# Sixteen-port SFP receptacle for switch boards

**Who and why**
- Switch makers need a shielded 2x8 stacked SFP cage with its connectors built in.
- Technicians swap modules by hand from the aisle while the switch runs.

**Volume and cost**
- 60,000 a year.
- Works cost: 14 dollars or less.

**Must fit**
- Modules to INF-8074 and SFF-8432: 13.55 x 8.55 mm, 47.5 from stop to rear. Latch post 2.65 wide, 2.6 long, 0.65 high, 2.5 behind the stop.
- Port: 14.00 ±0.10 x 8.95 ±0.15 mm. Host catch: 5.1 wide at most.
- Module card: 9.2 x 1.0 mm, twenty pads at 0.8, rows offset 0.4. Card connector to SFF-8071.
- Bezel: cut-out 115.0 x 26.0 mm, sheet 0.8 to 2.6, centred 5.7 behind the mouths and 12.875 above the board.
- Board: 1.5 mm or thicker, front edge 8 behind the mouths. Finished holes: plated 0.60 and 1.05, plain 1.55. Both faces are already soldered, and the board may not be heated again.

**Limits**
- Depth from the mouths: 72 mm.
- Mass: 160 g.

**Performance**
- Module goes in with 40 N at most and comes out with 12.5 N at most.
- A latched module withstands a 90 N pull.
- A released module must not latch again by itself.
- 100 swaps a port.
- 1 A and 35 milliohm a contact; 500 V for a minute; 4.25 Gb/s.
- The cage grounds each module's case and closes the bezel gap electrically.

**Environment**
- -55 to +105 °C, indoors, plastics to UL 94 V-0.
- Modules give off 1 W each. Host air moves at about 1.5 m/s, front to rear, and may warm by 15 K.

**The maker**
- A connector firm with a tool room, moulding, turning, die casting, stamping, wire forming, reel and barrel plating, laser welding and automated assembly. Outside suppliers cover strip, resin, castings, cable and machined parts.

The designer's answer:

**Sixteen ports in a 115 mm cut-out**

The bezel settles the cage before anything else. Sixteen single cages side by side and stacked would put two walls between neighbours. With 0.25 mm sheet, eight columns then take 8 x 14.5 = 116 mm, and the cut-out is 115. So neighbours share a wall: 8 x 14 + 9 x 0.25 = 114.25 mm, which leaves 0.375 on each side. Walls of 0.4 would make it 115.6, so the partitions are 0.25.

The roof, sides, floor and rear could still be thicker. They hold about 17,000 mm² of sheet, and 0.15 mm more adds 17,000 x 0.15 x 8.7 mg = 22 g. That takes 145 g to 167, over the limit of 160. Everything in the cage except the latches is therefore 0.25 nickel silver. It makes good electrical contact and resists tarnish bare, so the cost aim rules out plated steel and its extra step.

I make the body 25.25 high, again 0.375 clear of the bezel. Two ports of 8.95 and two sheets leave a middle band of 6.85. If both modules lay the same way up, one would have its belly, and so its catch, at the floor or roof, exactly where the bezel's ground fingers must stand. I put them belly to belly. Both catches then swing into the hollow band.

Ground fingers lanced from roof, sides and floor stand 0.55 proud, so a centred bezel presses each in by 0.175. There are sixty. The widest spacing is 6.25 between centres, against a wavelength of 141 mm at 2.125 GHz, the fundamental of 4.25 Gb/s.

**Holding 90 N with a strip that must also bend**

The catch is a tongue 5 wide and 0.3 thick, rooted 14.5 behind the mouth. Its triangular hole has a straight front edge that holds the post. To let the post by, the tongue gives way by its own rise of 0.8 and the post's 0.65. As a cantilever 12.75 long, that costs 3 x 190,000 x 0.01125 x 1.45 / 12.75³ = 4.5 N and 760 MPa. I estimate 2 to 4 N, since the root also flexes, and about 840 MPa at full swing.

A 90 N pull is harder on it, and the kick-out spring adds about 15. Beside the hole, 2 x 0.95 x 0.3 mm² carries only 184 MPa, but the bar in front of the hole bends, and I estimate about 1170 MPa at its corners. Nickel silver can't take that. The latches need three-quarter-hard stainless 301 of about 1200 MPa tensile, nickel-plated for contact.

Only the latches get this strip. One U-shaped plate for each column forms the floors of both ports, with a tongue and five ground fingers on each leg. Four edge tabs a leg are pressed into slits in the walls. Each carries 26 N on 0.3 x 0.25 mm², or 350 MPa.

A released module must move before the tongue drops back. Each port gets a folded strip spring, pressed in by 1.25 when the module is at its stop, with about 15 N. I estimate that it moves the module 0.6 forward.

**Forty contacts in one cell**

One connector block across all eight columns would cut the partitions short, and its moulding shrinkage would add up over 114 mm against 320 board holes. I use one housing per column, 13.85 wide between walls 14.00 apart. It holds both card slots.

Pressing 320 loose contacts into plastic is 19.2 million insertions a year. Moulding four contacts at once into a thin wafer, on the reel, suits the cost aim better. Ten wafers of 0.8 give the card's pitch. Each contact is 0.2 thick, and a jog of 0.2 either way offsets the two rows by 0.4.

If all wafers were alike, their tails would stand 0.8 apart and leave 0.2 between holes of 0.60. Two kinds alternate, with tails stepped by 1.2 along the depth. The nearest holes are then 1.44 apart. Eight tail rows on a 2.54 grid would push the rear to about 73 mm; at 1.2 the cage ends at 63.65.

The beams bend in the plane of their strip, so the die cuts the spring's shape directly. A nominal card moves each point by 0.39 and I estimate 0.75 N. The beam is free for 10.2 mm ahead of the wafer, and at the wafer it bears 0.75 x 10.2 / 0.0213 = 359 MPa, which hard phosphor bronze takes, as it yields at about 500.

Resistance picks the grade. The longest contact runs 40 mm at 0.16 mm². In CuSn4 at 20% IACS that is 40 / 0.16 x 0.086 = 21.5 milliohm. The narrower beam raises it to about 25, and joints to 29. More tin conducts less and would use up the rest of the 35. Gold over nickel goes on the points for wear, tin on the tails.

**Down onto a finished board**

With no second heating, solder is out. Clamped contacts would need screws and a stiff frame over 320 lands. I use needle-eye pins that are wider than their holes: about 1.2 in 1.05 for the cage and 0.72 in 0.60 for the contacts. Ninety-three cage pins reach 2.55 below the board's top face, the housings' plastic posts 2.4 and the tails 2.2. The cage enters first, then the posts locate the tails. A tool presses on the roof, and support blocks inside the ports back the floor's pins.

**Letting heat out**

Sixteen watts at 15 K need 16 / (1.2 x 1.005 x 15) = 0.9 litres a second. Vents in roof, sides and rear, counted clear of the housings, give about 670 mm², and the mouths round their modules 16 x 9 = 144. What comes in must also go out, so at best half of this, 407 mm², lets in 0.6 litre a second at 1.5 m/s. The other 0.3 must flow past outside and take its heat through the sheet, which the test has to show. Ducts beside each housing lead air from the band to the rear vents.

**Making and joining it**

At 60,000 cages a year, all sheet pieces come from progressive dies; the kick-out springs are finished on a multi-slide. Vents stay clear of bends, and pins and tabs are cut free before they are folded. The housing is moulded in glass-filled PBT, V0, with slots drawn from the front, wafer room from behind and a slide for the board face. Strip and resin are bought; there are no bought parts.

Order of assembly:
1. Mould the wafers round their contacts. Press two springs into each housing's face and snap in ten wafers from behind.
2. Press latch plates and partitions together into a stack.
3. Spread the shell's sides, lower it over the stack and close it on the tabs.
4. Fit the bottom plate, stake its side tabs and fold the partitions' tabs.
5. Slide in the eight connectors from the rear.
6. Push on the rear cover, fold its roof lap shut, stake its sides and spread the partitions' forks behind it.

**Check against the brief**

- Ports 14.00 x 8.95: met at nominal size; the tolerances have to be added up against ±0.10 and ±0.15. Catch 5.0 wide, 5.1 allowed: met.
- Card of 9.2 x 1.0: the slot narrows from 9.45 x 1.25 to 9.34 x 1.14, so met at nominal size. The rest of SFF-8071 is still to be checked.
- Bezel: the cage fits the cut-out. All fingers are pressed when it is centred, but more than 0.175 off centre those on one side lose contact. I have to ask the buyer how far off it may sit; to touch at any offset, they must stand more than 0.75 proud.
- Board: met; the pins suit holes of 1.05 and 0.60, posts of 1.45 enter 1.55, the first pin stands 3.3 behind the board's edge, and no heat is used. The pins' hold is to be tested.
- Depth 63.65 mm over the forks, of 72: met. Mass 145 g, of 160: met.
- Insertion, 40 N: I estimate 23 N. Withdrawal, 12.5 N: the card alone takes about 4.5. Both to be tested.
- 90 N pull: to be tested. The hole's corners will take a set, since 1170 MPa is over the strip's yield strength of about 930. The bar in front of the hole must first be made deeper.
- No relatching: to be tested. The longest module will set the spring a little the first time; what push that leaves for a shorter one has to be worked out.
- 100 swaps: to be tested.
- 35 milliohm: estimated 29 at the longest contact, to be tested. Warming at 1 A is estimated at 11 K, also to be tested.
- 500 V: the closest points, with no card in, are 0.30 apart; to be tested.
- 4.25 Gb/s: to be tested. I haven't tuned impedance or the lengths within a pair, and must do so before the contact dies are cut.
- Grounding: fingers reach every module and a centred bezel; shielding to be tested.
- Temperature range: to be tested. V0: met by the resin grade.
- 15 K air rise: to be tested. A module leaves only about 9 mm² of its mouth open, so much of the air must come past the cage instead of through it. If that falls short, roof and sides need larger vents.
- 14 dollars: not costed; material, gold and machine time have yet to be priced. Bare nickel silver, hard stainless only in the latches and kick-out springs, wafers moulded on the reel and gold only on the points all serve it.

Two more weak spots remain. Nothing stops a tool from bending a tongue too far, so a stop must be added in the band. Stainless 301 rolled this hard also bends poorly, so the latch plate's one-thickness bends must lie across the grain, and need a trial before the die is cut.

**Latches still listed in the wrong stainless**

The model that follows still gives the latch plates as stainless 304. That must become the three-quarter-hard 301 chosen above, and it holds up release, because the 90 N pull rests on it.

design.py (build123d, millimetres) builds the pieces and their assembly, and ends with product, the parts list, where each made piece names the folder of its shop programs. Its other words: bodies: what moves as one, the first standing still; joins: how the copies of a body hold; order: each copy with the way it comes from, and how far; show: about six seconds of the product at work; stands: false if it is held, hung or bolted down; mounted: what a wall, door or bench holds; part_of: the larger machine; limbs: a latch, tab or flap that bends as part of its piece; yearly: how many are made in a year; spec: the ratings, loads, sizes and flows of such a product.

FILE: design.py
"""2x8 stacked SFP cage with press-fit connectors. It lies on its roof: pins toward +z, port mouths at y = 0."""
from math import radians, tan

from build123d import *


# Cage
T, BEND_R, SLIT, PLAY = 0.25, 0.25, 0.35, 0.05  # sheet, inside radius, slit for a tab, play of a fit
LATCH_T = 0.3  # sheet of the latch plates
KERF = 0.25  # gap punched round a lanced tab
COLUMNS, PITCH, PORT_H = 8, 14.25, 8.95  # SFP port, SFF-8432: 14 x 8.95
HEIGHT, DEPTH = 25.25, 63
MID, SEAT = HEIGHT / 2, HEIGHT + T  # middle of the band; the face that seats on the board, 25.5 from the roof
WALL_X, WALL_END = COLUMNS * PITCH / 2, DEPTH - T - BEND_R
FLANGE_X = WALL_X + T
LEG_Z = MID - PORT_H - T - LATCH_T / 2  # from the middle of the band to each leg of a latch plate
COLUMN_X = [(i - (COLUMNS - 1) / 2) * PITCH for i in range(COLUMNS)]
PARTITION_X = [x + PITCH / 2 for x in COLUMN_X[:-1]]
TRIO = (-4, 0, 4)  # vents, fingers and rear pins across a column

# Vents: each row runs along the depth, from a first to a last step of the pitch
VENT_D, VENT_Y, VENT_PITCH = 2, 11.6, 9.1
ROOF_VENTS = [(TRIO[0], 0.5, 4.5), (TRIO[1], 0, 5), (TRIO[2], 0.5, 4.5)]
VENT_Z = (2.8, 6.75, MID, 18.5, 21)
SIDE_VENTS = {-1: [(0, 3), (0.5, 3.5), (0, 5), (1, 5), (0.5, 4.5)], 1: [(0, 4), (0.5, 3.5), (0, 5), (1, 4), (0.5, 4.5)]}
PARTITION_VENTS = [(0, 3), (0.5, 3.5), (0, 5), (1, 5), (0.5, 4.5)]
MOUTH_VENTS = [(6.5, 6.75), (6.5, 22.25)]  # (y, z) in a partition
FIVE_VENTS, FIVE_Y = [(0, 0)] + [(x, y) for x in TRIO[::2] for y in (-4.5, 4.5)], 23.9
COVER_VENT, COVER_VENT_Z = (3.8, 4.2), (11.5, 18.5)  # behind each partition, where two housings' ducts end

# Bezel fingers: the crest stands 0.55 proud, and a cut-out of 115 x 26 presses it in by 0.18 on every side
FINGER_W, FINGER_Y, FINGER_WINDOW, FINGER_R = 1.4, 0.8, 6.2, 1.5
FINGER_PATH = [(0, 0), (0.45, 0), (5.05, 0.58), (5.85, 0.33)]
FINGER_Z = [MID + side * z for side in (-1, 1) for z in (1.75, 6.1, 10.05)]

# Needle-eye pins (length, neck, width over the eye, eye), for plated holes of 1.05 and 0.6
CAGE_PIN, TAIL_PIN = (2.8, 0.7, 1.2, 0.6), (2.2, 0.45, 0.72, 0.36)
PIN_Y, PIN_SLIT = [11.3 + 8 * i for i in range(5)], 1.5
PIN_WINDOWS, PIN_WINDOW = [(-1.3, 10.8), (-3.8, 36.5), (1.3, 36.5)], (2.3, 3.6)  # the seating tool backs these pins from inside the ports
ROOT = 0.55  # from a window's end to the middle of the tab that is bent square out of it

# Tabs and catches
FOLD_R, FOLD_L, FOLD_SLIT = 0.2, 1, 0.45
ROOF_TABS, ROOF_TAB_W = (10.1, 31.8, 51.8), 1.2
FLOOR_TABS, FLOOR_TAB_W = (8.5, 23.3, 39.3), 1.8
REAR_TABS, REAR_TAB = (7, 15, 23), (0.9, 1.4)  # a partition's forked tabs through the rear cover
FORK_ROOT, FORK_GAP, FORK_SPREAD = 0.15, 0.4, 0.4
LOCK_W, LOCK_WINDOW, LOCK_PATH = 1.2, 1.9, [(0, 0), (0.35, 0), (1.55, T)]
CATCH = (1.5, 1.7)  # window of the shell for a flange's locking tab
FLOOR_END, SKIRT_Y, SKIRT_Z = 48.2, 8, 22
LOBE_Y, LOBE_W, LOBE_Z, LOBE_LOCK_Z = (11.3, 23.3, 39.3), 3.4, 21, 22.2
LAP_LOCK_Y, LAP_LOCK_X, LAP_LOCK_Z = 60.1, [23.7 * i for i in range(-2, 3)], (5.5, 18.5)
LAP_ROOF_Y, LAP_ROOF_W, LAP_SIDE_Y, LAP_SIDE_Z = 58.5, 109, 59.4, (3, 24.7)
LAP_OPEN = 16  # degrees, at which the hooks of the roof lap pass the roof's edge
LEDGE_Y, LEDGE_Z, LEDGE_WINDOW = (50.7, 57.2), (3.4, 7.2), (4, 1.9)
LEDGE_W, LEDGE_REACH = LEDGE_WINDOW[0] - 2 * KERF, 1.2  # ledges bent in from these windows carry a housing

# Latch plate; the tongue takes the SFP post of 2.65 x 2.6 x 0.65, 2.5 behind the module's stop
LATCH_W, LATCH_R = PITCH - T - PLAY, LATCH_T
LATCH_L, LATCH_VENT_Y = 37, 21
LATCH_TABS, LATCH_TAB, LATCH_GRIP = {1: (10.9, 25.3), -1: (14.6, 29)}, (0.65, 1.7), 0.08  # a tab is so much longer than its slit
EAR_H, NOTCH = 3, (5.8, 1.5)
TONGUE_W, TONGUE_ROOT, TONGUE_SWING = 5, 14.5, 7.2  # the swing clears the post, at about 3 N
TONGUE_PATH = [(TONGUE_ROOT + ROOT, 0), (TONGUE_ROOT, 0), (1.75, 0.83), (1, -0.03)]
CATCH_Y, HOLE_W, HOLE_R = 2.4, 3.1, 0.3  # the edge that holds the post
POST_HOLE = [(-HOLE_W / 2, CATCH_Y), (HOLE_W / 2, CATCH_Y), (HOLE_W / 2, 3), (0, 6.2), (-HOLE_W / 2, 3)]
COMB_X, COMB_W, COMB_L = (-3.6, -1.8, 0, 1.8, 3.6), 0.7, 10  # fingers that ground the module's belly
COMB_PATH = [(0, 0), (0.45, 0), (9, 0.6), (9.8, 0.35)]

# Connector, SFF-8071: nose 11.2 wide from 38.4 behind the mouth; slot 9.4 wide, 1.35 high at most and 6 deep at least
DRAFT, SHUT_OFF = 0.5, 3  # lean of the walls, and of those beside which the mould's halves shut
BODY_W, BODY_Y, BODY_END = PITCH - T - 3 * PLAY, 48.8, DEPTH - T
NOSE_W, NOSE_H, NOSE_Y, LEAD_IN, CORNER_R = 11.35, 4.8, 38.4, 0.3, 0.5  # at the root
NOSE_TOP = 2.2  # from the slot's middle, under the SFP module's rear shoulder at 2.25 or more
SLOT_W, SLOT_H, SLOT_L = 9.45, 1.25, 6.4  # at the mouth, from where the draft takes 0.1 off
CARD_Z = 2.85  # the SFP card lies 2.75 over the module's belly, and that 0.1 over the port's floor
SLOT_Z = [MID + side * (LEG_Z + LATCH_T / 2 + CARD_Z) for side in (1, -1)]
NOSE_Z = [z + side * (NOSE_TOP - NOSE_H / 2) for z, side in zip(SLOT_Z, (1, -1))]
SLOT_END = NOSE_Y + SLOT_L
ROOM_W, BEAM_ROOM, RIB_Y = 8.4, 2.84, SLOT_END + 0.8  # room for a slot's beams; from the mouth to RIB_Y, ribs part it into grooves
GROOVE = [(0.42, NOSE_Y), (0.3, SLOT_END), (0.56, RIB_Y)]  # (width, y): it flares where the beam is threaded in
POCKET_W, POCKET_Y, POCKET_Z = 8.6, 51.6, 1.4  # room for the wafers, which bear on its floor
STACK_W, RAIL_H, TOOTH_Y = 8.15, 1.5, 52.8  # rails at the board hold the stack, and teeth between them each wafer A
DUCT_X, DUCT_H, DUCT_Z = 5.3, 12, 15.2  # air passes each side of a housing
CHANNEL_X, CHANNEL_W, CHANNEL_L, CHANNEL_Y = 5.7, 3.6, 5.5, (50.3, 57.7)
KEYWAY_H = 1.2
GATE_X, GATE_Z, GATE_SEAT = -6.3, 5.5, 2  # a shallow groove in one side keeps the gate's stub off the cage's wall
POSTS, POST_D, POST_H = [(-5.2, 61.5), (6, 53.9)], 1.45, 2.4  # for board holes of 1.55

# Kick-out spring: the SFP module's rear, 47.5 behind the mouth, presses its two arms in by 1.25, against 15 N
KICK_T, KICK_W, KICK_L, KICK_R = 0.3, 2.4, 13.4, 1.2
KICK_FOLD, KICK_ARM, KICK_CURL, KICK_TIP = 152, 3.95, 32, 0.35
KICK_Y, KICK_Z = 51.1, [MID + side * 10.1 for side in (1, -1)]  # where its back stands in the housing
REBATE_H, BOW_W = 2.6, 9.8  # its seat, and the window into which its back bows
BARB_X, BARB_D, BARB_L, BARB_BITE = 4.4, 0.8, 3, 0.04  # round barbs on its edges are pressed into flutes of the seat

# Wafers and contacts: 0.8 pitch, the two rows of a slot 0.4 apart
WAFERS, WAFER_T = 10, 0.8
KEY_H, KEY_Y = 4.2, 47.7  # a wafer's key passes through the housing
PINCH_D, PINCH_PITCH = 1, 4  # holes of the pins that hold the runs in the mould
HOOK_W, HOOK_ROOT, HOOK_BARB = 0.8, 55.6, 0.35  # an arm slit from the key snaps behind the housing's face
WAFER_X = [(i - (WAFERS - 1) / 2) * WAFER_T for i in range(WAFERS)]
CONTACT_T, RUN_W, RUN_R, RUN_Z = 0.2, 0.8, 0.9, 0.9
JOG, JOG_Y, JOG_R = 0.2, (49.6, 50.5), 0.4
ROW_X = {1: -JOG, -1: JOG}  # over and under a slot; INF-8074: seen into a port, belly down, pads 1 to 10 lie to the right and 11 to 20 to the left
BEAM_Y, POINT_Y, POINT_R = 49, 41.4, 0.5  # the card of 1.0 bends each beam by 0.39, against 0.75 N
BEAM = [(BEAM_Y, RUN_Z - RUN_W / 2), (POINT_Y + 1.2, 0.45), (POINT_Y, 0.08), (POINT_Y - 1.1, 0.58),
        (POINT_Y - 1, 0.78), (POINT_Y, 0.5), (POINT_Y + 1.2, 0.85), (BEAM_Y, RUN_Z + RUN_W / 2)]  # from the slot's middle
TAIL_Y, TAIL_PITCH = 52.8, 1.2
ROWS = [(z, side) for z in SLOT_Z for side in (1, -1)]  # from the board toward the roof
CONTACTS = [f"Contact {kind}{row + 1}" for row in range(len(ROWS)) for kind in "AB"]  # in the order of their tails

START = (Align.CENTER, Align.MIN, Align.CENTER)
FORWARD, BACK, DOWN = (90, 0, 0), (-90, 0, 0), (180, 0, 0)


def bent(path, width, radius=BEND_R, plane=Plane.YZ, sheet=T):
    """A strip whose middle follows the path, with the inside radius (or one for each corner)."""
    radii = radius if isinstance(radius, list) else [radius] * (len(path) - 2)
    with BuildPart() as strip:
        with BuildSketch(plane):
            with BuildLine():
                start, *points = map(Vector, path)
                for corner, after, r in zip(points, points[1:], radii):
                    into, out = (corner - start).normalized(), (after - corner).normalized()
                    setback = (r + sheet / 2) * tan(radians(into.get_angle(out)) / 2)
                    Line(start, corner - into * setback)
                    start = corner + out * setback
                    TangentArc(corner - into * setback, start, tangent=into)
                Line(start, points[-1])
            trace(line_width=sheet)
        extrude(amount=width / 2, both=True)
    return strip.part


def on(origin, along, out):
    """A tab's place on a sheet: the tab's own y points along, and its z out."""
    return Plane(origin, x_dir=Vector(along).cross(Vector(out)), z_dir=out).location


def lance(tab, window, places, sheet=T):
    """Opens a window at each place of the part in work, and roots the tab at its end."""
    with Locations(places):
        Box(*window, sheet, align=START, mode=Mode.SUBTRACT)
        add(tab)


def fingers(places):
    lance(bent(FINGER_PATH, FINGER_W, [BEND_R, FINGER_R]), (FINGER_W + 2 * KERF, FINGER_WINDOW), places)


LOBE_LOCKS = [on((side * FLANGE_X, y, LOBE_LOCK_Z), (0, 0, 1), (-side, 0, 0)) for side in (-1, 1) for y in LOBE_Y]
SIDE_LOCKS = [on((side * FLANGE_X, LAP_LOCK_Y, z), (0, 1, 0), (-side, 0, 0)) for side in (-1, 1) for z in LAP_LOCK_Z]
ROOF_LOCKS = [on((x, LAP_LOCK_Y, -T / 2), (0, 1, 0), (0, 0, 1)) for x in LAP_LOCK_X]


def locks(places, staked=True):
    """Tabs of a flange that butt against windows of the shell; flat, until they are staked in."""
    tab = bent(LOCK_PATH, LOCK_W)
    flat = bent([(0, 0), (tab.volume / LOCK_W / T, 0)], LOCK_W)
    lance(tab if staked else flat, (LOCK_W + 2 * KERF, LOCK_WINDOW), places)


def ledge_places(toward):
    """(y, z) of the two ledges that point toward +x or -x; the two sets cross, so that a partition has room for both."""
    return list(zip(LEDGE_Y, LEDGE_Z[::toward]))


def ledges(x, toward):
    tab = bent([(0, 0), (ROOT, 0), (ROOT, LEDGE_REACH)], LEDGE_W)
    lance(tab, LEDGE_WINDOW, [on((x, y, z), (0, 0, 1), (toward, 0, 0)) for y, z in ledge_places(toward)])


def vent_row(first, last):
    return [VENT_Y + (first + i) * VENT_PITCH for i in range(int(last - first) + 1)]


def pin_sketch(length, neck, width, eye, stem=0):
    """A needle-eye pin that stands on y = 0, with a stem below. The eye runs on past all that is wider than the hole."""
    foot, belly, tip = 0.2 * length, 0.52 * length, 0.2 * neck
    with BuildSketch() as pin:
        with BuildLine():
            Polyline((0, -stem), (neck / 2, -stem), (neck / 2, foot))
            ThreePointArc((neck / 2, foot), (width / 2, belly), (tip, length))
            Line((tip, length), (0, length))
            mirror(about=Plane.YZ)
        make_face()
        with Locations((0, belly)):
            Ellipse(eye / 2, belly - foot, mode=Mode.SUBTRACT)
    return pin.sketch


def wall_sketch(foot, end, vents, sides, relief=0):
    """A side or partition in (y, z), with slits for the tabs on these sides of a latch plate."""
    edge = HEIGHT - T
    with BuildSketch() as wall:
        Polygon((0, foot), (end, foot), (end, HEIGHT), (FLOOR_END + PLAY, HEIGHT), (FLOOR_END + PLAY, edge), (0, edge), align=None)
        if relief:
            with Locations((SKIRT_Y - KERF, edge - relief)):
                Rectangle(FLOOR_END + PLAY - SKIRT_Y + KERF, relief, align=Align.MIN, mode=Mode.SUBTRACT)
        with Locations([(y, HEIGHT) for y in PIN_Y]):
            add(pin_sketch(*CAGE_PIN, stem=T + relief))
        with Locations([(y, z) for z, row in zip(VENT_Z, vents) for y in vent_row(*row)]):
            Circle(VENT_D / 2, mode=Mode.SUBTRACT)
        with Locations([(y, MID + leg * LEG_Z) for side in sides for y in LATCH_TABS[side] for leg in (-1, 1)]):
            Rectangle(LATCH_TAB[1] - LATCH_GRIP, LATCH_T + PLAY, mode=Mode.SUBTRACT)
        with Locations((0, MID)):
            Rectangle(2 * (LATCH_T + PLAY), EAR_H + 2 * PLAY, mode=Mode.SUBTRACT)
    return wall.sketch


def make_shell():
    foot = T + BEND_R + T
    with BuildPart() as shell:
        add(bent([(-WALL_X, foot), (-WALL_X, T / 2), (WALL_X, T / 2), (WALL_X, foot)], WALL_END, plane=Plane.XZ.offset(-WALL_END / 2)))
        with BuildSketch():
            with Locations([(x + dx, y) for x in COLUMN_X for dx, *row in ROOF_VENTS for y in vent_row(*row)]):
                Circle(VENT_D / 2)
            with Locations([(x, y) for x in PARTITION_X for y in ROOF_TABS]):
                Rectangle(FOLD_SLIT, ROOF_TAB_W + 2 * PLAY)
        extrude(amount=T, mode=Mode.SUBTRACT)
        fingers([on((x + dx, FINGER_Y, T / 2), (0, 1, 0), (0, 0, -1)) for x in COLUMN_X for dx in TRIO])
        for side in (-1, 1):
            x, out = side * WALL_X, (side, 0, 0)
            with BuildSketch(Plane.YZ.offset(x)):
                add(wall_sketch(foot, WALL_END, SIDE_VENTS[side], [side], relief=BEND_R))
            extrude(amount=T / 2, both=True)
            fingers([on((x, FINGER_Y, z), (0, 1, 0), out) for z in FINGER_Z])
            ledges(x, -side)
        with Locations([place * Pos(0, 0, T) for place in LOBE_LOCKS + SIDE_LOCKS + ROOF_LOCKS]):
            Box(*CATCH, T, align=START, mode=Mode.SUBTRACT)
    return shell.part


def make_partition(folded=True):
    """Its tabs are straight as it is stamped; after fitting they are folded over roof and bottom plate, and spread behind the rear cover."""
    (length, across), spread = REAR_TAB, FORK_SPREAD if folded else 0
    prong = [(0, across / 2), (FORK_ROOT, across / 2), (length, across / 2 + spread), (length, FORK_GAP / 2 + spread), (FORK_ROOT, FORK_GAP / 2)]
    with BuildPart() as partition:
        with BuildSketch(Plane.YZ):
            add(wall_sketch(T, BODY_END, PARTITION_VENTS, [-1, 1]))
            with Locations(MOUTH_VENTS):
                Circle(VENT_D / 2, mode=Mode.SUBTRACT)
            with Locations([(BODY_END, z) for z in REAR_TABS]):
                Polygon([(y, -z) for y, z in prong] + prong[::-1], align=None)
        extrude(amount=T / 2, both=True)
        for toward in (-1, 1):
            ledges(0, toward)
        for ys, width, z, way in ((ROOF_TABS, ROOF_TAB_W, T, -1), (FLOOR_TABS, FLOOR_TAB_W, HEIGHT - T, 1)):
            tab = bent([(0, 0), (1.5 * T, 0), (1.5 * T, FOLD_L)], width, FOLD_R)
            with Locations([on((0, y, z), (0, 0, way), (-1, 0, 0)) for y in ys]):
                if folded:
                    add(tab)
                else:
                    Box(width, tab.volume / width / T, T, align=START)
    return partition.part


def make_bottom_plate(staked=True):
    z, up = HEIGHT - T / 2, (0, 0, 1)
    skirt_l, bend_x = FLOOR_END - SKIRT_Y, FLANGE_X - T / 2 - BEND_R
    with BuildPart() as pin:
        add(bent([(0, 0), (ROOT, 0), (ROOT, T + BEND_R)], CAGE_PIN[1]))
        with BuildSketch(Plane.XZ.offset(-ROOT)):
            with Locations((0, T / 2)):
                add(pin_sketch(*CAGE_PIN, stem=T / 2 - T - BEND_R))
        extrude(amount=T / 2, both=True)
    with BuildPart() as plate:
        add(bent([(-FLANGE_X, SKIRT_Z), (-FLANGE_X, z), (FLANGE_X, z), (FLANGE_X, SKIRT_Z)], skirt_l, plane=Plane.XZ.offset(-SKIRT_Y - skirt_l / 2)))
        with BuildSketch(Plane.XY.offset(z)):
            Rectangle(2 * WALL_X + T, SKIRT_Y - 2 * KERF, align=START[:2])
            Rectangle(2 * (bend_x - KERF), SKIRT_Y, align=START[:2])
        extrude(amount=T / 2, both=True)
        with BuildSketch(Plane.XY.offset(z)):
            with Locations([(x + dx, FIVE_Y + dy) for x in COLUMN_X for dx, dy in FIVE_VENTS]):
                Circle(VENT_D / 2)
            with Locations([(x, y) for x in PARTITION_X for y in PIN_Y]):
                Rectangle(SLIT, PIN_SLIT)
            with Locations([(x, y) for x in PARTITION_X for y in FLOOR_TABS]):
                Rectangle(FOLD_SLIT, FLOOR_TAB_W + 2 * PLAY)
            with Locations([(side * FLANGE_X, y) for side in (-1, 1) for y in PIN_Y]):  # the side pins pass through the bend
                Rectangle(2 * (T + BEND_R), PIN_SLIT)
        extrude(amount=T + BEND_R, both=True, mode=Mode.SUBTRACT)
        sides = [Plane.YZ.offset(side * FLANGE_X) for side in (-1, 1)]
        with BuildSketch(*sides):
            with Locations([(y, LOBE_Z) for y in LOBE_Y]):
                RectangleRounded(LOBE_W, 2 * (SKIRT_Z - LOBE_Z), 2 * T, align=START[:2])
        extrude(amount=T / 2, both=True)
        locks(LOBE_LOCKS, staked)
        fingers([on((x + dx, FINGER_Y, z), (0, 1, 0), up) for x in COLUMN_X for dx in TRIO])
        lance(pin.part, PIN_WINDOW, [on((x + dx, y, z), (0, 1, 0), up) for x in COLUMN_X for dx, y in PIN_WINDOWS])
    return plate.part


def make_rear_cover(staked=True):
    """As it is stamped its roof lap stands open; after fitting, the lap is folded shut and the side tabs are staked."""
    y, inset = DEPTH - T / 2, T + BEND_R
    low, high = LAP_SIDE_Z
    swing = Location((0, y, -T / 2), (0 if staked else LAP_OPEN, 0, 0)) * Pos(0, -y, T / 2)
    edge = (swing * Pos(0, LAP_ROOF_Y, -T / 2)).position
    with BuildPart() as cover:
        add(bent([(edge.Y, edge.Z), (y, -T / 2), (y, inset)], LAP_ROOF_W))
        locks([swing * place for place in ROOF_LOCKS])
        add(bent([(-FLANGE_X, LAP_SIDE_Y), (-FLANGE_X, y), (FLANGE_X, y), (FLANGE_X, LAP_SIDE_Y)], high - low, plane=Plane.XY.offset((low + high) / 2)))
        locks(SIDE_LOCKS, staked)
        with BuildSketch(Plane.XZ.offset(-y)):
            with Locations((0, inset)):
                Rectangle(2 * (FLANGE_X - inset), HEIGHT - inset, align=START[:2])
            with Locations([(x + dx, HEIGHT) for x in COLUMN_X for dx in TRIO]):
                add(pin_sketch(*CAGE_PIN))
        extrude(amount=T / 2, both=True)
        with BuildSketch(Plane.XZ.offset(-y)):
            with Locations([(x, z) for x in PARTITION_X for z in COVER_VENT_Z]):
                RectangleRounded(*COVER_VENT, CORNER_R)
            with Locations([(x, z) for x in PARTITION_X for z in REAR_TABS]):
                Rectangle(SLIT, REAR_TAB[1] + 2 * PLAY)
        extrude(amount=T / 2, both=True, mode=Mode.SUBTRACT)
    return cover.part

def make_latch_plate():
    """One half is drawn, about the middle of the band, and mirrored."""
    with BuildPart() as plate:
        add(bent([(LATCH_T / 2, 0), (LATCH_T / 2, LEG_Z), (LATCH_L, LEG_Z)], LATCH_W, LATCH_R, sheet=LATCH_T))
        Box(PITCH - PLAY, LATCH_T, EAR_H / 2, align=(Align.CENTER, Align.MIN, Align.MIN))
        with BuildSketch(Plane.XY.offset(LEG_Z)):
            with Locations([(side * (LATCH_W + LATCH_TAB[0]) / 2, y) for side in (-1, 1) for y in LATCH_TABS[side]]):
                Rectangle(*LATCH_TAB)
            chamfer(vertices().group_by(Axis.X)[0] + vertices().group_by(Axis.X)[-1], T)
        extrude(amount=LATCH_T / 2, both=True)
        with BuildSketch(Plane.XY.offset(LEG_Z + LATCH_T / 2)):
            Rectangle(NOTCH[0], TONGUE_PATH[0][0], align=START[:2])
            with Locations([(-side * LATCH_W / 2, y) for side in (-1, 1) for y in LATCH_TABS[side]]):  # room for the neighbour's tabs
                Rectangle(2 * LATCH_TAB[0], LATCH_TAB[1] + 2 * KERF)
            with Locations([(x, LATCH_VENT_Y + y) for x, y in FIVE_VENTS]):
                Circle(VENT_D / 2)
        extrude(amount=-NOTCH[1], mode=Mode.SUBTRACT)
        with Locations((0, 0, LEG_Z)):
            add(bent(TONGUE_PATH, TONGUE_W, LATCH_R, sheet=LATCH_T))
        with BuildSketch(Plane.XY.offset(LEG_Z)):
            Polygon(POST_HOLE, align=None)
            fillet(vertices(), HOLE_R)
        extrude(amount=NOTCH[1], mode=Mode.SUBTRACT)
        comb = [on((x, LATCH_L - COMB_L, LEG_Z), (0, 1, 0), (0, 0, 1)) for x in COMB_X]
        lance(bent(COMB_PATH, COMB_W, LATCH_R, sheet=LATCH_T), (2 * (COMB_X[1] - COMB_X[0]) - COMB_W, COMB_L), comb, LATCH_T)
        mirror(about=Plane.XY)
    return plate.part


def drafted(section, length, way, places, mode=Mode.SUBTRACT, corner=0, lean=DRAFT):
    """Blocks in the part in work, which taper from each place along the way that their steel is drawn."""
    with BuildPart() as block:
        with BuildSketch():
            Rectangle(*section)
            if corner:
                fillet(vertices(), corner)
        extrude(amount=length, taper=lean)
    with Locations([Location(place, way) for place in places]):
        add(block.part, mode=mode)


def ducts():
    """They lead air from the band between the ports to the vents of the rear cover."""
    with BuildPart() as cut:
        drafted((BODY_W + 2 * CHANNEL_W, DUCT_H), BODY_END - BODY_Y, FORWARD, [(0, BODY_END, DUCT_Z)], Mode.ADD, lean=SHUT_OFF)
        drafted((2 * DUCT_X, HEIGHT), BODY_END - BODY_Y, BACK, [(0, BODY_Y, DUCT_Z)])
    return cut.part


def channels():
    """They open the housing's sides from the board into the ducts."""
    with BuildPart() as cut:
        places = [(side * (CHANNEL_X + CHANNEL_W / 2), y, SEAT) for side in (-1, 1) for y in CHANNEL_Y]
        drafted((CHANNEL_W, CHANNEL_W), CHANNEL_L, DOWN, places, Mode.ADD)
    return cut.part


def beam_room():
    """About a card slot's middle: one room, which ends in a groove for each beam. It is narrowest at the slot's end, where the mould parts."""
    reach = POCKET_Y - SLOT_END
    with BuildPart() as waisted:
        for y, way in ((SLOT_END - reach, BACK), (POCKET_Y, FORWARD)):
            drafted((ROOM_W, BEAM_ROOM), reach, way, [(0, y, 0)], Mode.ADD)
    with BuildPart() as room:
        for side in (1, -1):
            with BuildSketch():
                with Locations([(x + ROW_X[side], 0) for x in WAFER_X]):
                    Polygon([(w / 2, y) for w, y in GROOVE] + [(-w / 2, y) for w, y in GROOVE[::-1]], align=None)
            extrude(amount=side * BEAM_ROOM)
        for y, height in ((SLOT_END, SLOT_H), (RIB_Y, BEAM_ROOM)):
            with Locations((0, y)):
                Box(ROOM_W, POCKET_Y - y, height, align=START)
        add(waisted.part, mode=Mode.INTERSECT)
    return room.part


def rebates():
    """Seats of the kick-out springs, across the housing's face."""
    with BuildPart() as cut:
        with Locations([(0, BODY_Y, z) for z in KICK_Z]):
            Box(PITCH, KICK_Y - BODY_Y, REBATE_H, align=START)
            Box(BOW_W, POCKET_Y - BODY_Y, REBATE_H, align=START)
        with BuildSketch(Plane.XZ.offset(-POCKET_Y)):
            with Locations([(side * BARB_X, z) for side in (-1, 1) for z in KICK_Z]):
                SlotOverall(BARB_L - 2 * BARB_BITE, BARB_D - 2 * BARB_BITE, rotation=90)
        extrude(amount=POCKET_Y - BODY_Y)
    return cut.part


def make_housing():
    with BuildPart() as housing:
        drafted((BODY_W, 2 * (SEAT - T)), BODY_END - BODY_Y, FORWARD, [(0, BODY_END, SEAT)], Mode.ADD, CORNER_R)
        split(bisect_by=Plane.XY.offset(SEAT), keep=Keep.BOTTOM)
        # Noses with card slots
        drafted((NOSE_W, NOSE_H), BODY_Y - NOSE_Y, FORWARD, [(0, BODY_Y, z) for z in NOSE_Z], Mode.ADD, CORNER_R)
        drafted((SLOT_W, SLOT_H), SLOT_L, BACK, [(0, NOSE_Y, z) for z in SLOT_Z])
        chamfer(faces().sort_by(Axis.Y)[:2].edges(), LEAD_IN)
        # From behind: the wafers' pocket with its rails and teeth, the window for their keys, and the rooms for the beams
        high = SEAT - RAIL_H
        drafted((POCKET_W, high - POCKET_Z), BODY_END - POCKET_Y, FORWARD, [(0, BODY_END, (POCKET_Z + high) / 2)])
        with Locations((0, TOOTH_Y, high)):
            Box(STACK_W, BODY_END - TOOTH_Y, 2 * RAIL_H, align=START, mode=Mode.SUBTRACT)
        with Locations([(x, POCKET_Y, high) for x in WAFER_X[::2]]):
            Box(WAFER_T + PLAY, TOOTH_Y - POCKET_Y, 2 * RAIL_H, align=START, mode=Mode.SUBTRACT)
        drafted((STACK_W, KEY_H + 2 * PLAY), POCKET_Y - BODY_Y, FORWARD, [(0, POCKET_Y, MID)])
        with Locations([(0, 0, z) for z in SLOT_Z]):
            add(beam_room(), mode=Mode.SUBTRACT)
        # Keyways slide over the ledges of the walls and end against them
        for toward in (-1, 1):
            for y, z in ledge_places(toward):
                place = (-toward * BODY_W / 2, BODY_Y, z + ROOT - T - PLAY + KEYWAY_H / 2)
                drafted((BODY_W - 2 * CHANNEL_X, KEYWAY_H), y + LEDGE_W / 2 + PLAY - BODY_Y, BACK, [place])
        drafted((GATE_SEAT, GATE_SEAT), BODY_END - BODY_Y, BACK, [(GATE_X - GATE_SEAT / 2, BODY_Y, GATE_Z)])
        for cut in (ducts(), channels(), rebates()):
            add(cut, mode=Mode.SUBTRACT)
        with Locations([(x, y, SEAT) for x, y in POSTS]):
            Cylinder(POST_D / 2, POST_H, align=(Align.CENTER, Align.CENTER, Align.MIN))
        chamfer(edges().group_by(Axis.Z)[-1], LEAD_IN)
    return housing.part


def make_kick_out_spring():
    """Its back lies on y = 0, with barbs that bite into the rebate; both ends are folded forward into arms."""
    r = KICK_R + KICK_T / 2
    with BuildPart() as spring:
        with BuildSketch():
            with BuildLine():
                back = Line((0, -KICK_T / 2), (KICK_L / 2 - KICK_R - KICK_T, -KICK_T / 2))
                fold = JernArc(back @ 1, back % 1, r, -KICK_FOLD)
                arm = Line(fold @ 1, fold @ 1 + (fold % 1) * KICK_ARM)
                curl = JernArc(arm @ 1, arm % 1, r, -KICK_CURL)
                Line(curl @ 1, curl @ 1 + (curl % 1) * KICK_TIP)
            trace(line_width=KICK_T)
        extrude(amount=KICK_W / 2, both=True)
        with BuildSketch(Plane.XZ):
            with Locations((BARB_X, 0)):
                SlotOverall(BARB_L, BARB_D, rotation=90)
        extrude(amount=KICK_T)
        mirror(about=Plane.YZ)
    return spring.part


def run_corner(n):
    """(y, z) where a contact turns toward the board."""
    z, side = ROWS[n // 2]
    return TAIL_Y + n * TAIL_PITCH, z + side * RUN_Z


def make_contact(n):
    """Contact n of eight, counted by its tail from the front: beam, jog into its row, run and press-fit tail."""
    (z, side), (tail, run_z) = ROWS[n // 2], run_corner(n)
    with BuildPart() as contact:
        with BuildSketch(Plane.YZ):
            Polygon([(y, z + side * dz) for y, dz in BEAM[::side]], align=None)
            fillet(vertices().sort_by_distance((POINT_Y, z))[0], POINT_R)
            with BuildLine():
                FilletPolyline((BEAM_Y, run_z), (tail, run_z), (tail, HEIGHT), radius=RUN_R)
            trace(line_width=RUN_W)
            with Locations((tail, SEAT)):
                add(pin_sketch(*TAIL_PIN, stem=T))
        extrude(amount=WAFER_T, both=True)
        jog = [(ROW_X[side], NOSE_Y), (ROW_X[side], JOG_Y[0]), (0, JOG_Y[1]), (0, DEPTH)]
        add(bent(jog, 2 * HEIGHT, JOG_R, Plane.XY.offset(MID), CONTACT_T), mode=Mode.INTERSECT)
    return contact.part


def make_wafer(kind):
    """Moulded over four contacts. Wafers A (0) and B (1) alternate, which staggers the tails; B is notched for a tooth of the housing."""
    inserts = range(kind, len(CONTACTS), 2)
    floor = POCKET_Z + (BODY_END - POCKET_Y) * tan(radians(DRAFT))
    hook, catch = MID - KEY_H / 2, BODY_Y - PLAY
    with BuildPart() as wafer:
        with BuildSketch(Plane.YZ):
            Polygon((POCKET_Y, floor), (BODY_END, POCKET_Z), (BODY_END, HEIGHT), (POCKET_Y, HEIGHT), align=None)
            with Locations((KEY_Y, hook)):
                Rectangle(POCKET_Y - KEY_Y, KEY_H, align=Align.MIN)
            chamfer(vertices().group_by(Axis.X)[0] + vertices().sort_by_distance((POCKET_Y, floor))[:1], LEAD_IN)
            with Locations((KEY_Y, hook - HOOK_W / 2), (KEY_Y, hook + 1.5 * HOOK_W)):
                SlotOverall(2 * (HOOK_ROOT - KEY_Y), HOOK_W, mode=Mode.SUBTRACT)
            Polygon((KEY_Y + LEAD_IN, hook), (catch - 2 * PLAY, hook - HOOK_BARB), (catch, hook - HOOK_BARB), (catch, hook), align=None)
            if kind:
                with Locations((POCKET_Y, SEAT - RAIL_H - 3 * PLAY)):
                    Rectangle(TOOTH_Y + PLAY - POCKET_Y, RAIL_H, align=Align.MIN, mode=Mode.SUBTRACT)
            with Locations([(tail, z + (i + 0.5) * PINCH_PITCH) for tail, z in map(run_corner, inserts) for i in range(int((HEIGHT - z) / PINCH_PITCH))]):
                Circle(PINCH_D / 2, mode=Mode.SUBTRACT)
        extrude(amount=WAFER_T / 2, both=True)
        for n in inserts:
            add(make_contact(n), mode=Mode.SUBTRACT)
    return wafer.part


LIFT = bent(FINGER_PATH, FINGER_W, [BEND_R, FINGER_R]).bounding_box().max.Z - T / 2

if __name__ == "__main__":
    shell, partition, latch_plate, housing, spring = make_shell(), make_partition(), make_latch_plate(), make_housing(), make_kick_out_spring()
    wafers, contacts = [make_wafer(kind) for kind in (0, 1)], [make_contact(n) for n in range(len(CONTACTS))]
    stack = [[Pos(x + dx, 0, LIFT) for x in COLUMN_X for dx in WAFER_X[kind::2]] for kind in (0, 1)]
    assembly = Compound(children=[
        Pos(0, 0, LIFT) * shell,  # Shell-1
        Pos(0, 0, LIFT) * make_bottom_plate(),  # Bottom plate-1
        Pos(0, 0, LIFT) * make_rear_cover(),  # Rear cover-1
        *[Pos(x, 0, LIFT) * partition for x in PARTITION_X],  # Partition
        *[Pos(x, 0, LIFT + MID) * latch_plate for x in COLUMN_X],  # Latch plate
        *[Pos(x, 0, LIFT) * housing for x in COLUMN_X],  # Housing
        *[Pos(x, KICK_Y, LIFT + z) * spring for x in COLUMN_X for z in KICK_Z],  # Kick-out spring
        *[place * wafers[0] for place in stack[0]],  # Wafer A
        *[place * wafers[1] for place in stack[1]],  # Wafer B
        *[place * contacts[0] for place in stack[0]],  # Contact A1
        *[place * contacts[1] for place in stack[1]],  # Contact B1
        *[place * contacts[2] for place in stack[0]],  # Contact A2
        *[place * contacts[3] for place in stack[1]],  # Contact B2
        *[place * contacts[4] for place in stack[0]],  # Contact A3
        *[place * contacts[5] for place in stack[1]],  # Contact B3
        *[place * contacts[6] for place in stack[0]],  # Contact A4
        *[place * contacts[7] for place in stack[1]],  # Contact B4
    ])

WAFER_COPIES = [(kind, i + 1) for i in range(COLUMNS * WAFERS // 2) for kind in "AB"]
INSERTS = {f"Wafer {kind}-{i}": [f"Contact {kind}{row + 1}-{i}" for row in range(len(ROWS))] for kind, i in WAFER_COPIES}
SPRINGS = [[f"Kick-out spring-{2 * column + port}" for port in (1, 2)] for column in range(COLUMNS)]
PARTITIONS = [f"Partition-{i + 1}" for i in range(COLUMNS - 1)]
LATCHES = [(f"latch {i + 1} {port}", f"Latch plate-{i + 1}", x, leg)
           for i, x in enumerate(COLUMN_X) for port, leg in (("lower", 1), ("upper", -1))]


def piece(name, material, finish, **more):
    return {name: {"folder": name.lower().replace(" ", "_").replace("-", "_"), "material": material, "finish": finish, **more}}


def connector_steps(column):
    """Two springs are pressed into a housing's face and ten wafers snap in from behind; then the housing slides into the cage."""
    names = list(INSERTS)[column * WAFERS:(column + 1) * WAFERS]
    steps = [{"put": [f"Housing-{column + 1}"]}, {"put": SPRINGS[column], "from": [0, -1, 0], "travel": 15}]
    for name in names:
        moulding = [{"put": INSERTS[name]}, {"put": [name], "from": [1, 0, 0], "travel": 2}]
        steps += [{"group": name.lower(), "steps": moulding}, {"put": ["@" + name.lower()], "from": [0, 1, 0], "travel": 25}]
    return [{"group": f"connector {column + 1}", "steps": steps}, {"put": [f"@connector {column + 1}"], "from": [0, 1, 0], "travel": 26}]


product = {
    "name": "2x8 stacked SFP cage with press-fit connectors",
    "yearly": 60000,
    "pieces": {
        **piece("Shell", "nickel silver", "nickel"),  # the nickel silver of these four is bare, and only looks like nickel
        **piece("Bottom plate", "nickel silver", "nickel", set=True),
        **piece("Rear cover", "nickel silver", "nickel", set=True),
        **piece("Partition", "nickel silver", "nickel", set=True),
        **piece("Latch plate", "stainless steel 304", "nickel"),
        **piece("Kick-out spring", "stainless spring steel 301", "stainless steel", flexible=True),
        **piece("Housing", "PBT-GF30 V0", "black plastic"),
        **piece("Wafer A", "PBT-GF30 V0", "black plastic"),
        **piece("Wafer B", "PBT-GF30 V0", "black plastic"),
        **{key: value for name in CONTACTS for key, value in piece(name, "phosphor bronze", "nickel").items()},  # hard CuSn4 (C51100, 20% IACS); over its nickel, gold on the points and tin on the tails
    },
    "bodies": {"cage": ["Shell-1"]},
    "joins": [[f"Latch plate-{i}", "Shell-1", "snap"] for i in (1, COLUMNS)]  # a fixture holds the shell's sides open, then closes them on the tabs
    + [[f"Latch plate-{i + side}", wall, "press"] for i, wall in enumerate(PARTITIONS) for side in (1, 2)]
    + [[name, "Shell-1", "stake"] for name in ("Bottom plate-1", "Rear cover-1")]  # tabs and lap are bent in, not upset
    + [[name, sheet, "stake"] for name in PARTITIONS for sheet in ("Shell-1", "Bottom plate-1", "Rear cover-1")]  # tabs are folded or spread
    + [[name, f"Housing-{column + 1}", "press"] for column, pair in enumerate(SPRINGS) for name in pair]
    + [[wafer, f"Housing-{i // WAFERS + 1}", "snap"] for i, wafer in enumerate(INSERTS)]
    + [[wafer, contact, "overmould"] for wafer, inserts in INSERTS.items() for contact in inserts],
    "limbs": [{"name": name, "of": copy, "at": [x, TONGUE_ROOT, LIFT + MID + leg * LEG_Z], "axis": [leg, 0, 0], "range": [0, TONGUE_SWING],
               "box": [[-TONGUE_W / 2 - PLAY, LATCH_T, leg * LEG_Z - 1.1], [TONGUE_W / 2 + PLAY, TONGUE_ROOT, leg * LEG_Z + 1.1]]}
              for name, copy, x, leg in LATCHES],
    "order": [{"put": ["Latch plate-1"]}]
    + [{"put": [name], "from": [1, 0, 0], "travel": 5} for i, wall in enumerate(PARTITIONS) for name in (wall, f"Latch plate-{i + 2}")]
    + [{"put": ["Shell-1"], "from": [0, 0, -1], "travel": 30}, {"put": ["Bottom plate-1"], "from": [0, 0, 1], "travel": 8}]
    + [step for column in range(COLUMNS) for step in connector_steps(column)]
    + [{"put": ["Rear cover-1"], "from": [0, 1, 0], "travel": 8}],
    "show": [{"move": {name: angle for name, _, _, leg in LATCHES if leg == row}, "seconds": 1.5} for row in (1, -1) for angle in (TONGUE_SWING, 0)],
    "part_of": "network switch",
    "stands": False,
    "mounted": ["Shell-1", "Bottom plate-1", "Rear cover-1", *PARTITIONS],  # by their pins; the board holds tails and posts too
    "spec": {"mates": [["Shell-1", "SFP cage"]], "size": [2 * (WALL_X + LIFT) + T, BODY_END + REAR_TAB[0], LIFT + HEIGHT + CAGE_PIN[0]], "grams": 145,
             "air": {"in": [0, -1, 0], "watts": 16, "rise": 15},  # the heat is that of sixteen modules, which fill most of each mouth
             "amps": {f"{name}-1": 1 for name in CONTACTS},
             # A latched module pulls on the front edge of a tongue's hole
             "loads": [{"on": "Latch plate-1", "newtons": 90, "way": [0, -1, 0], "at": [COLUMN_X[0], CATCH_Y, LIFT + MID + LEG_Z + TONGUE_PATH[2][1]]}]},
}
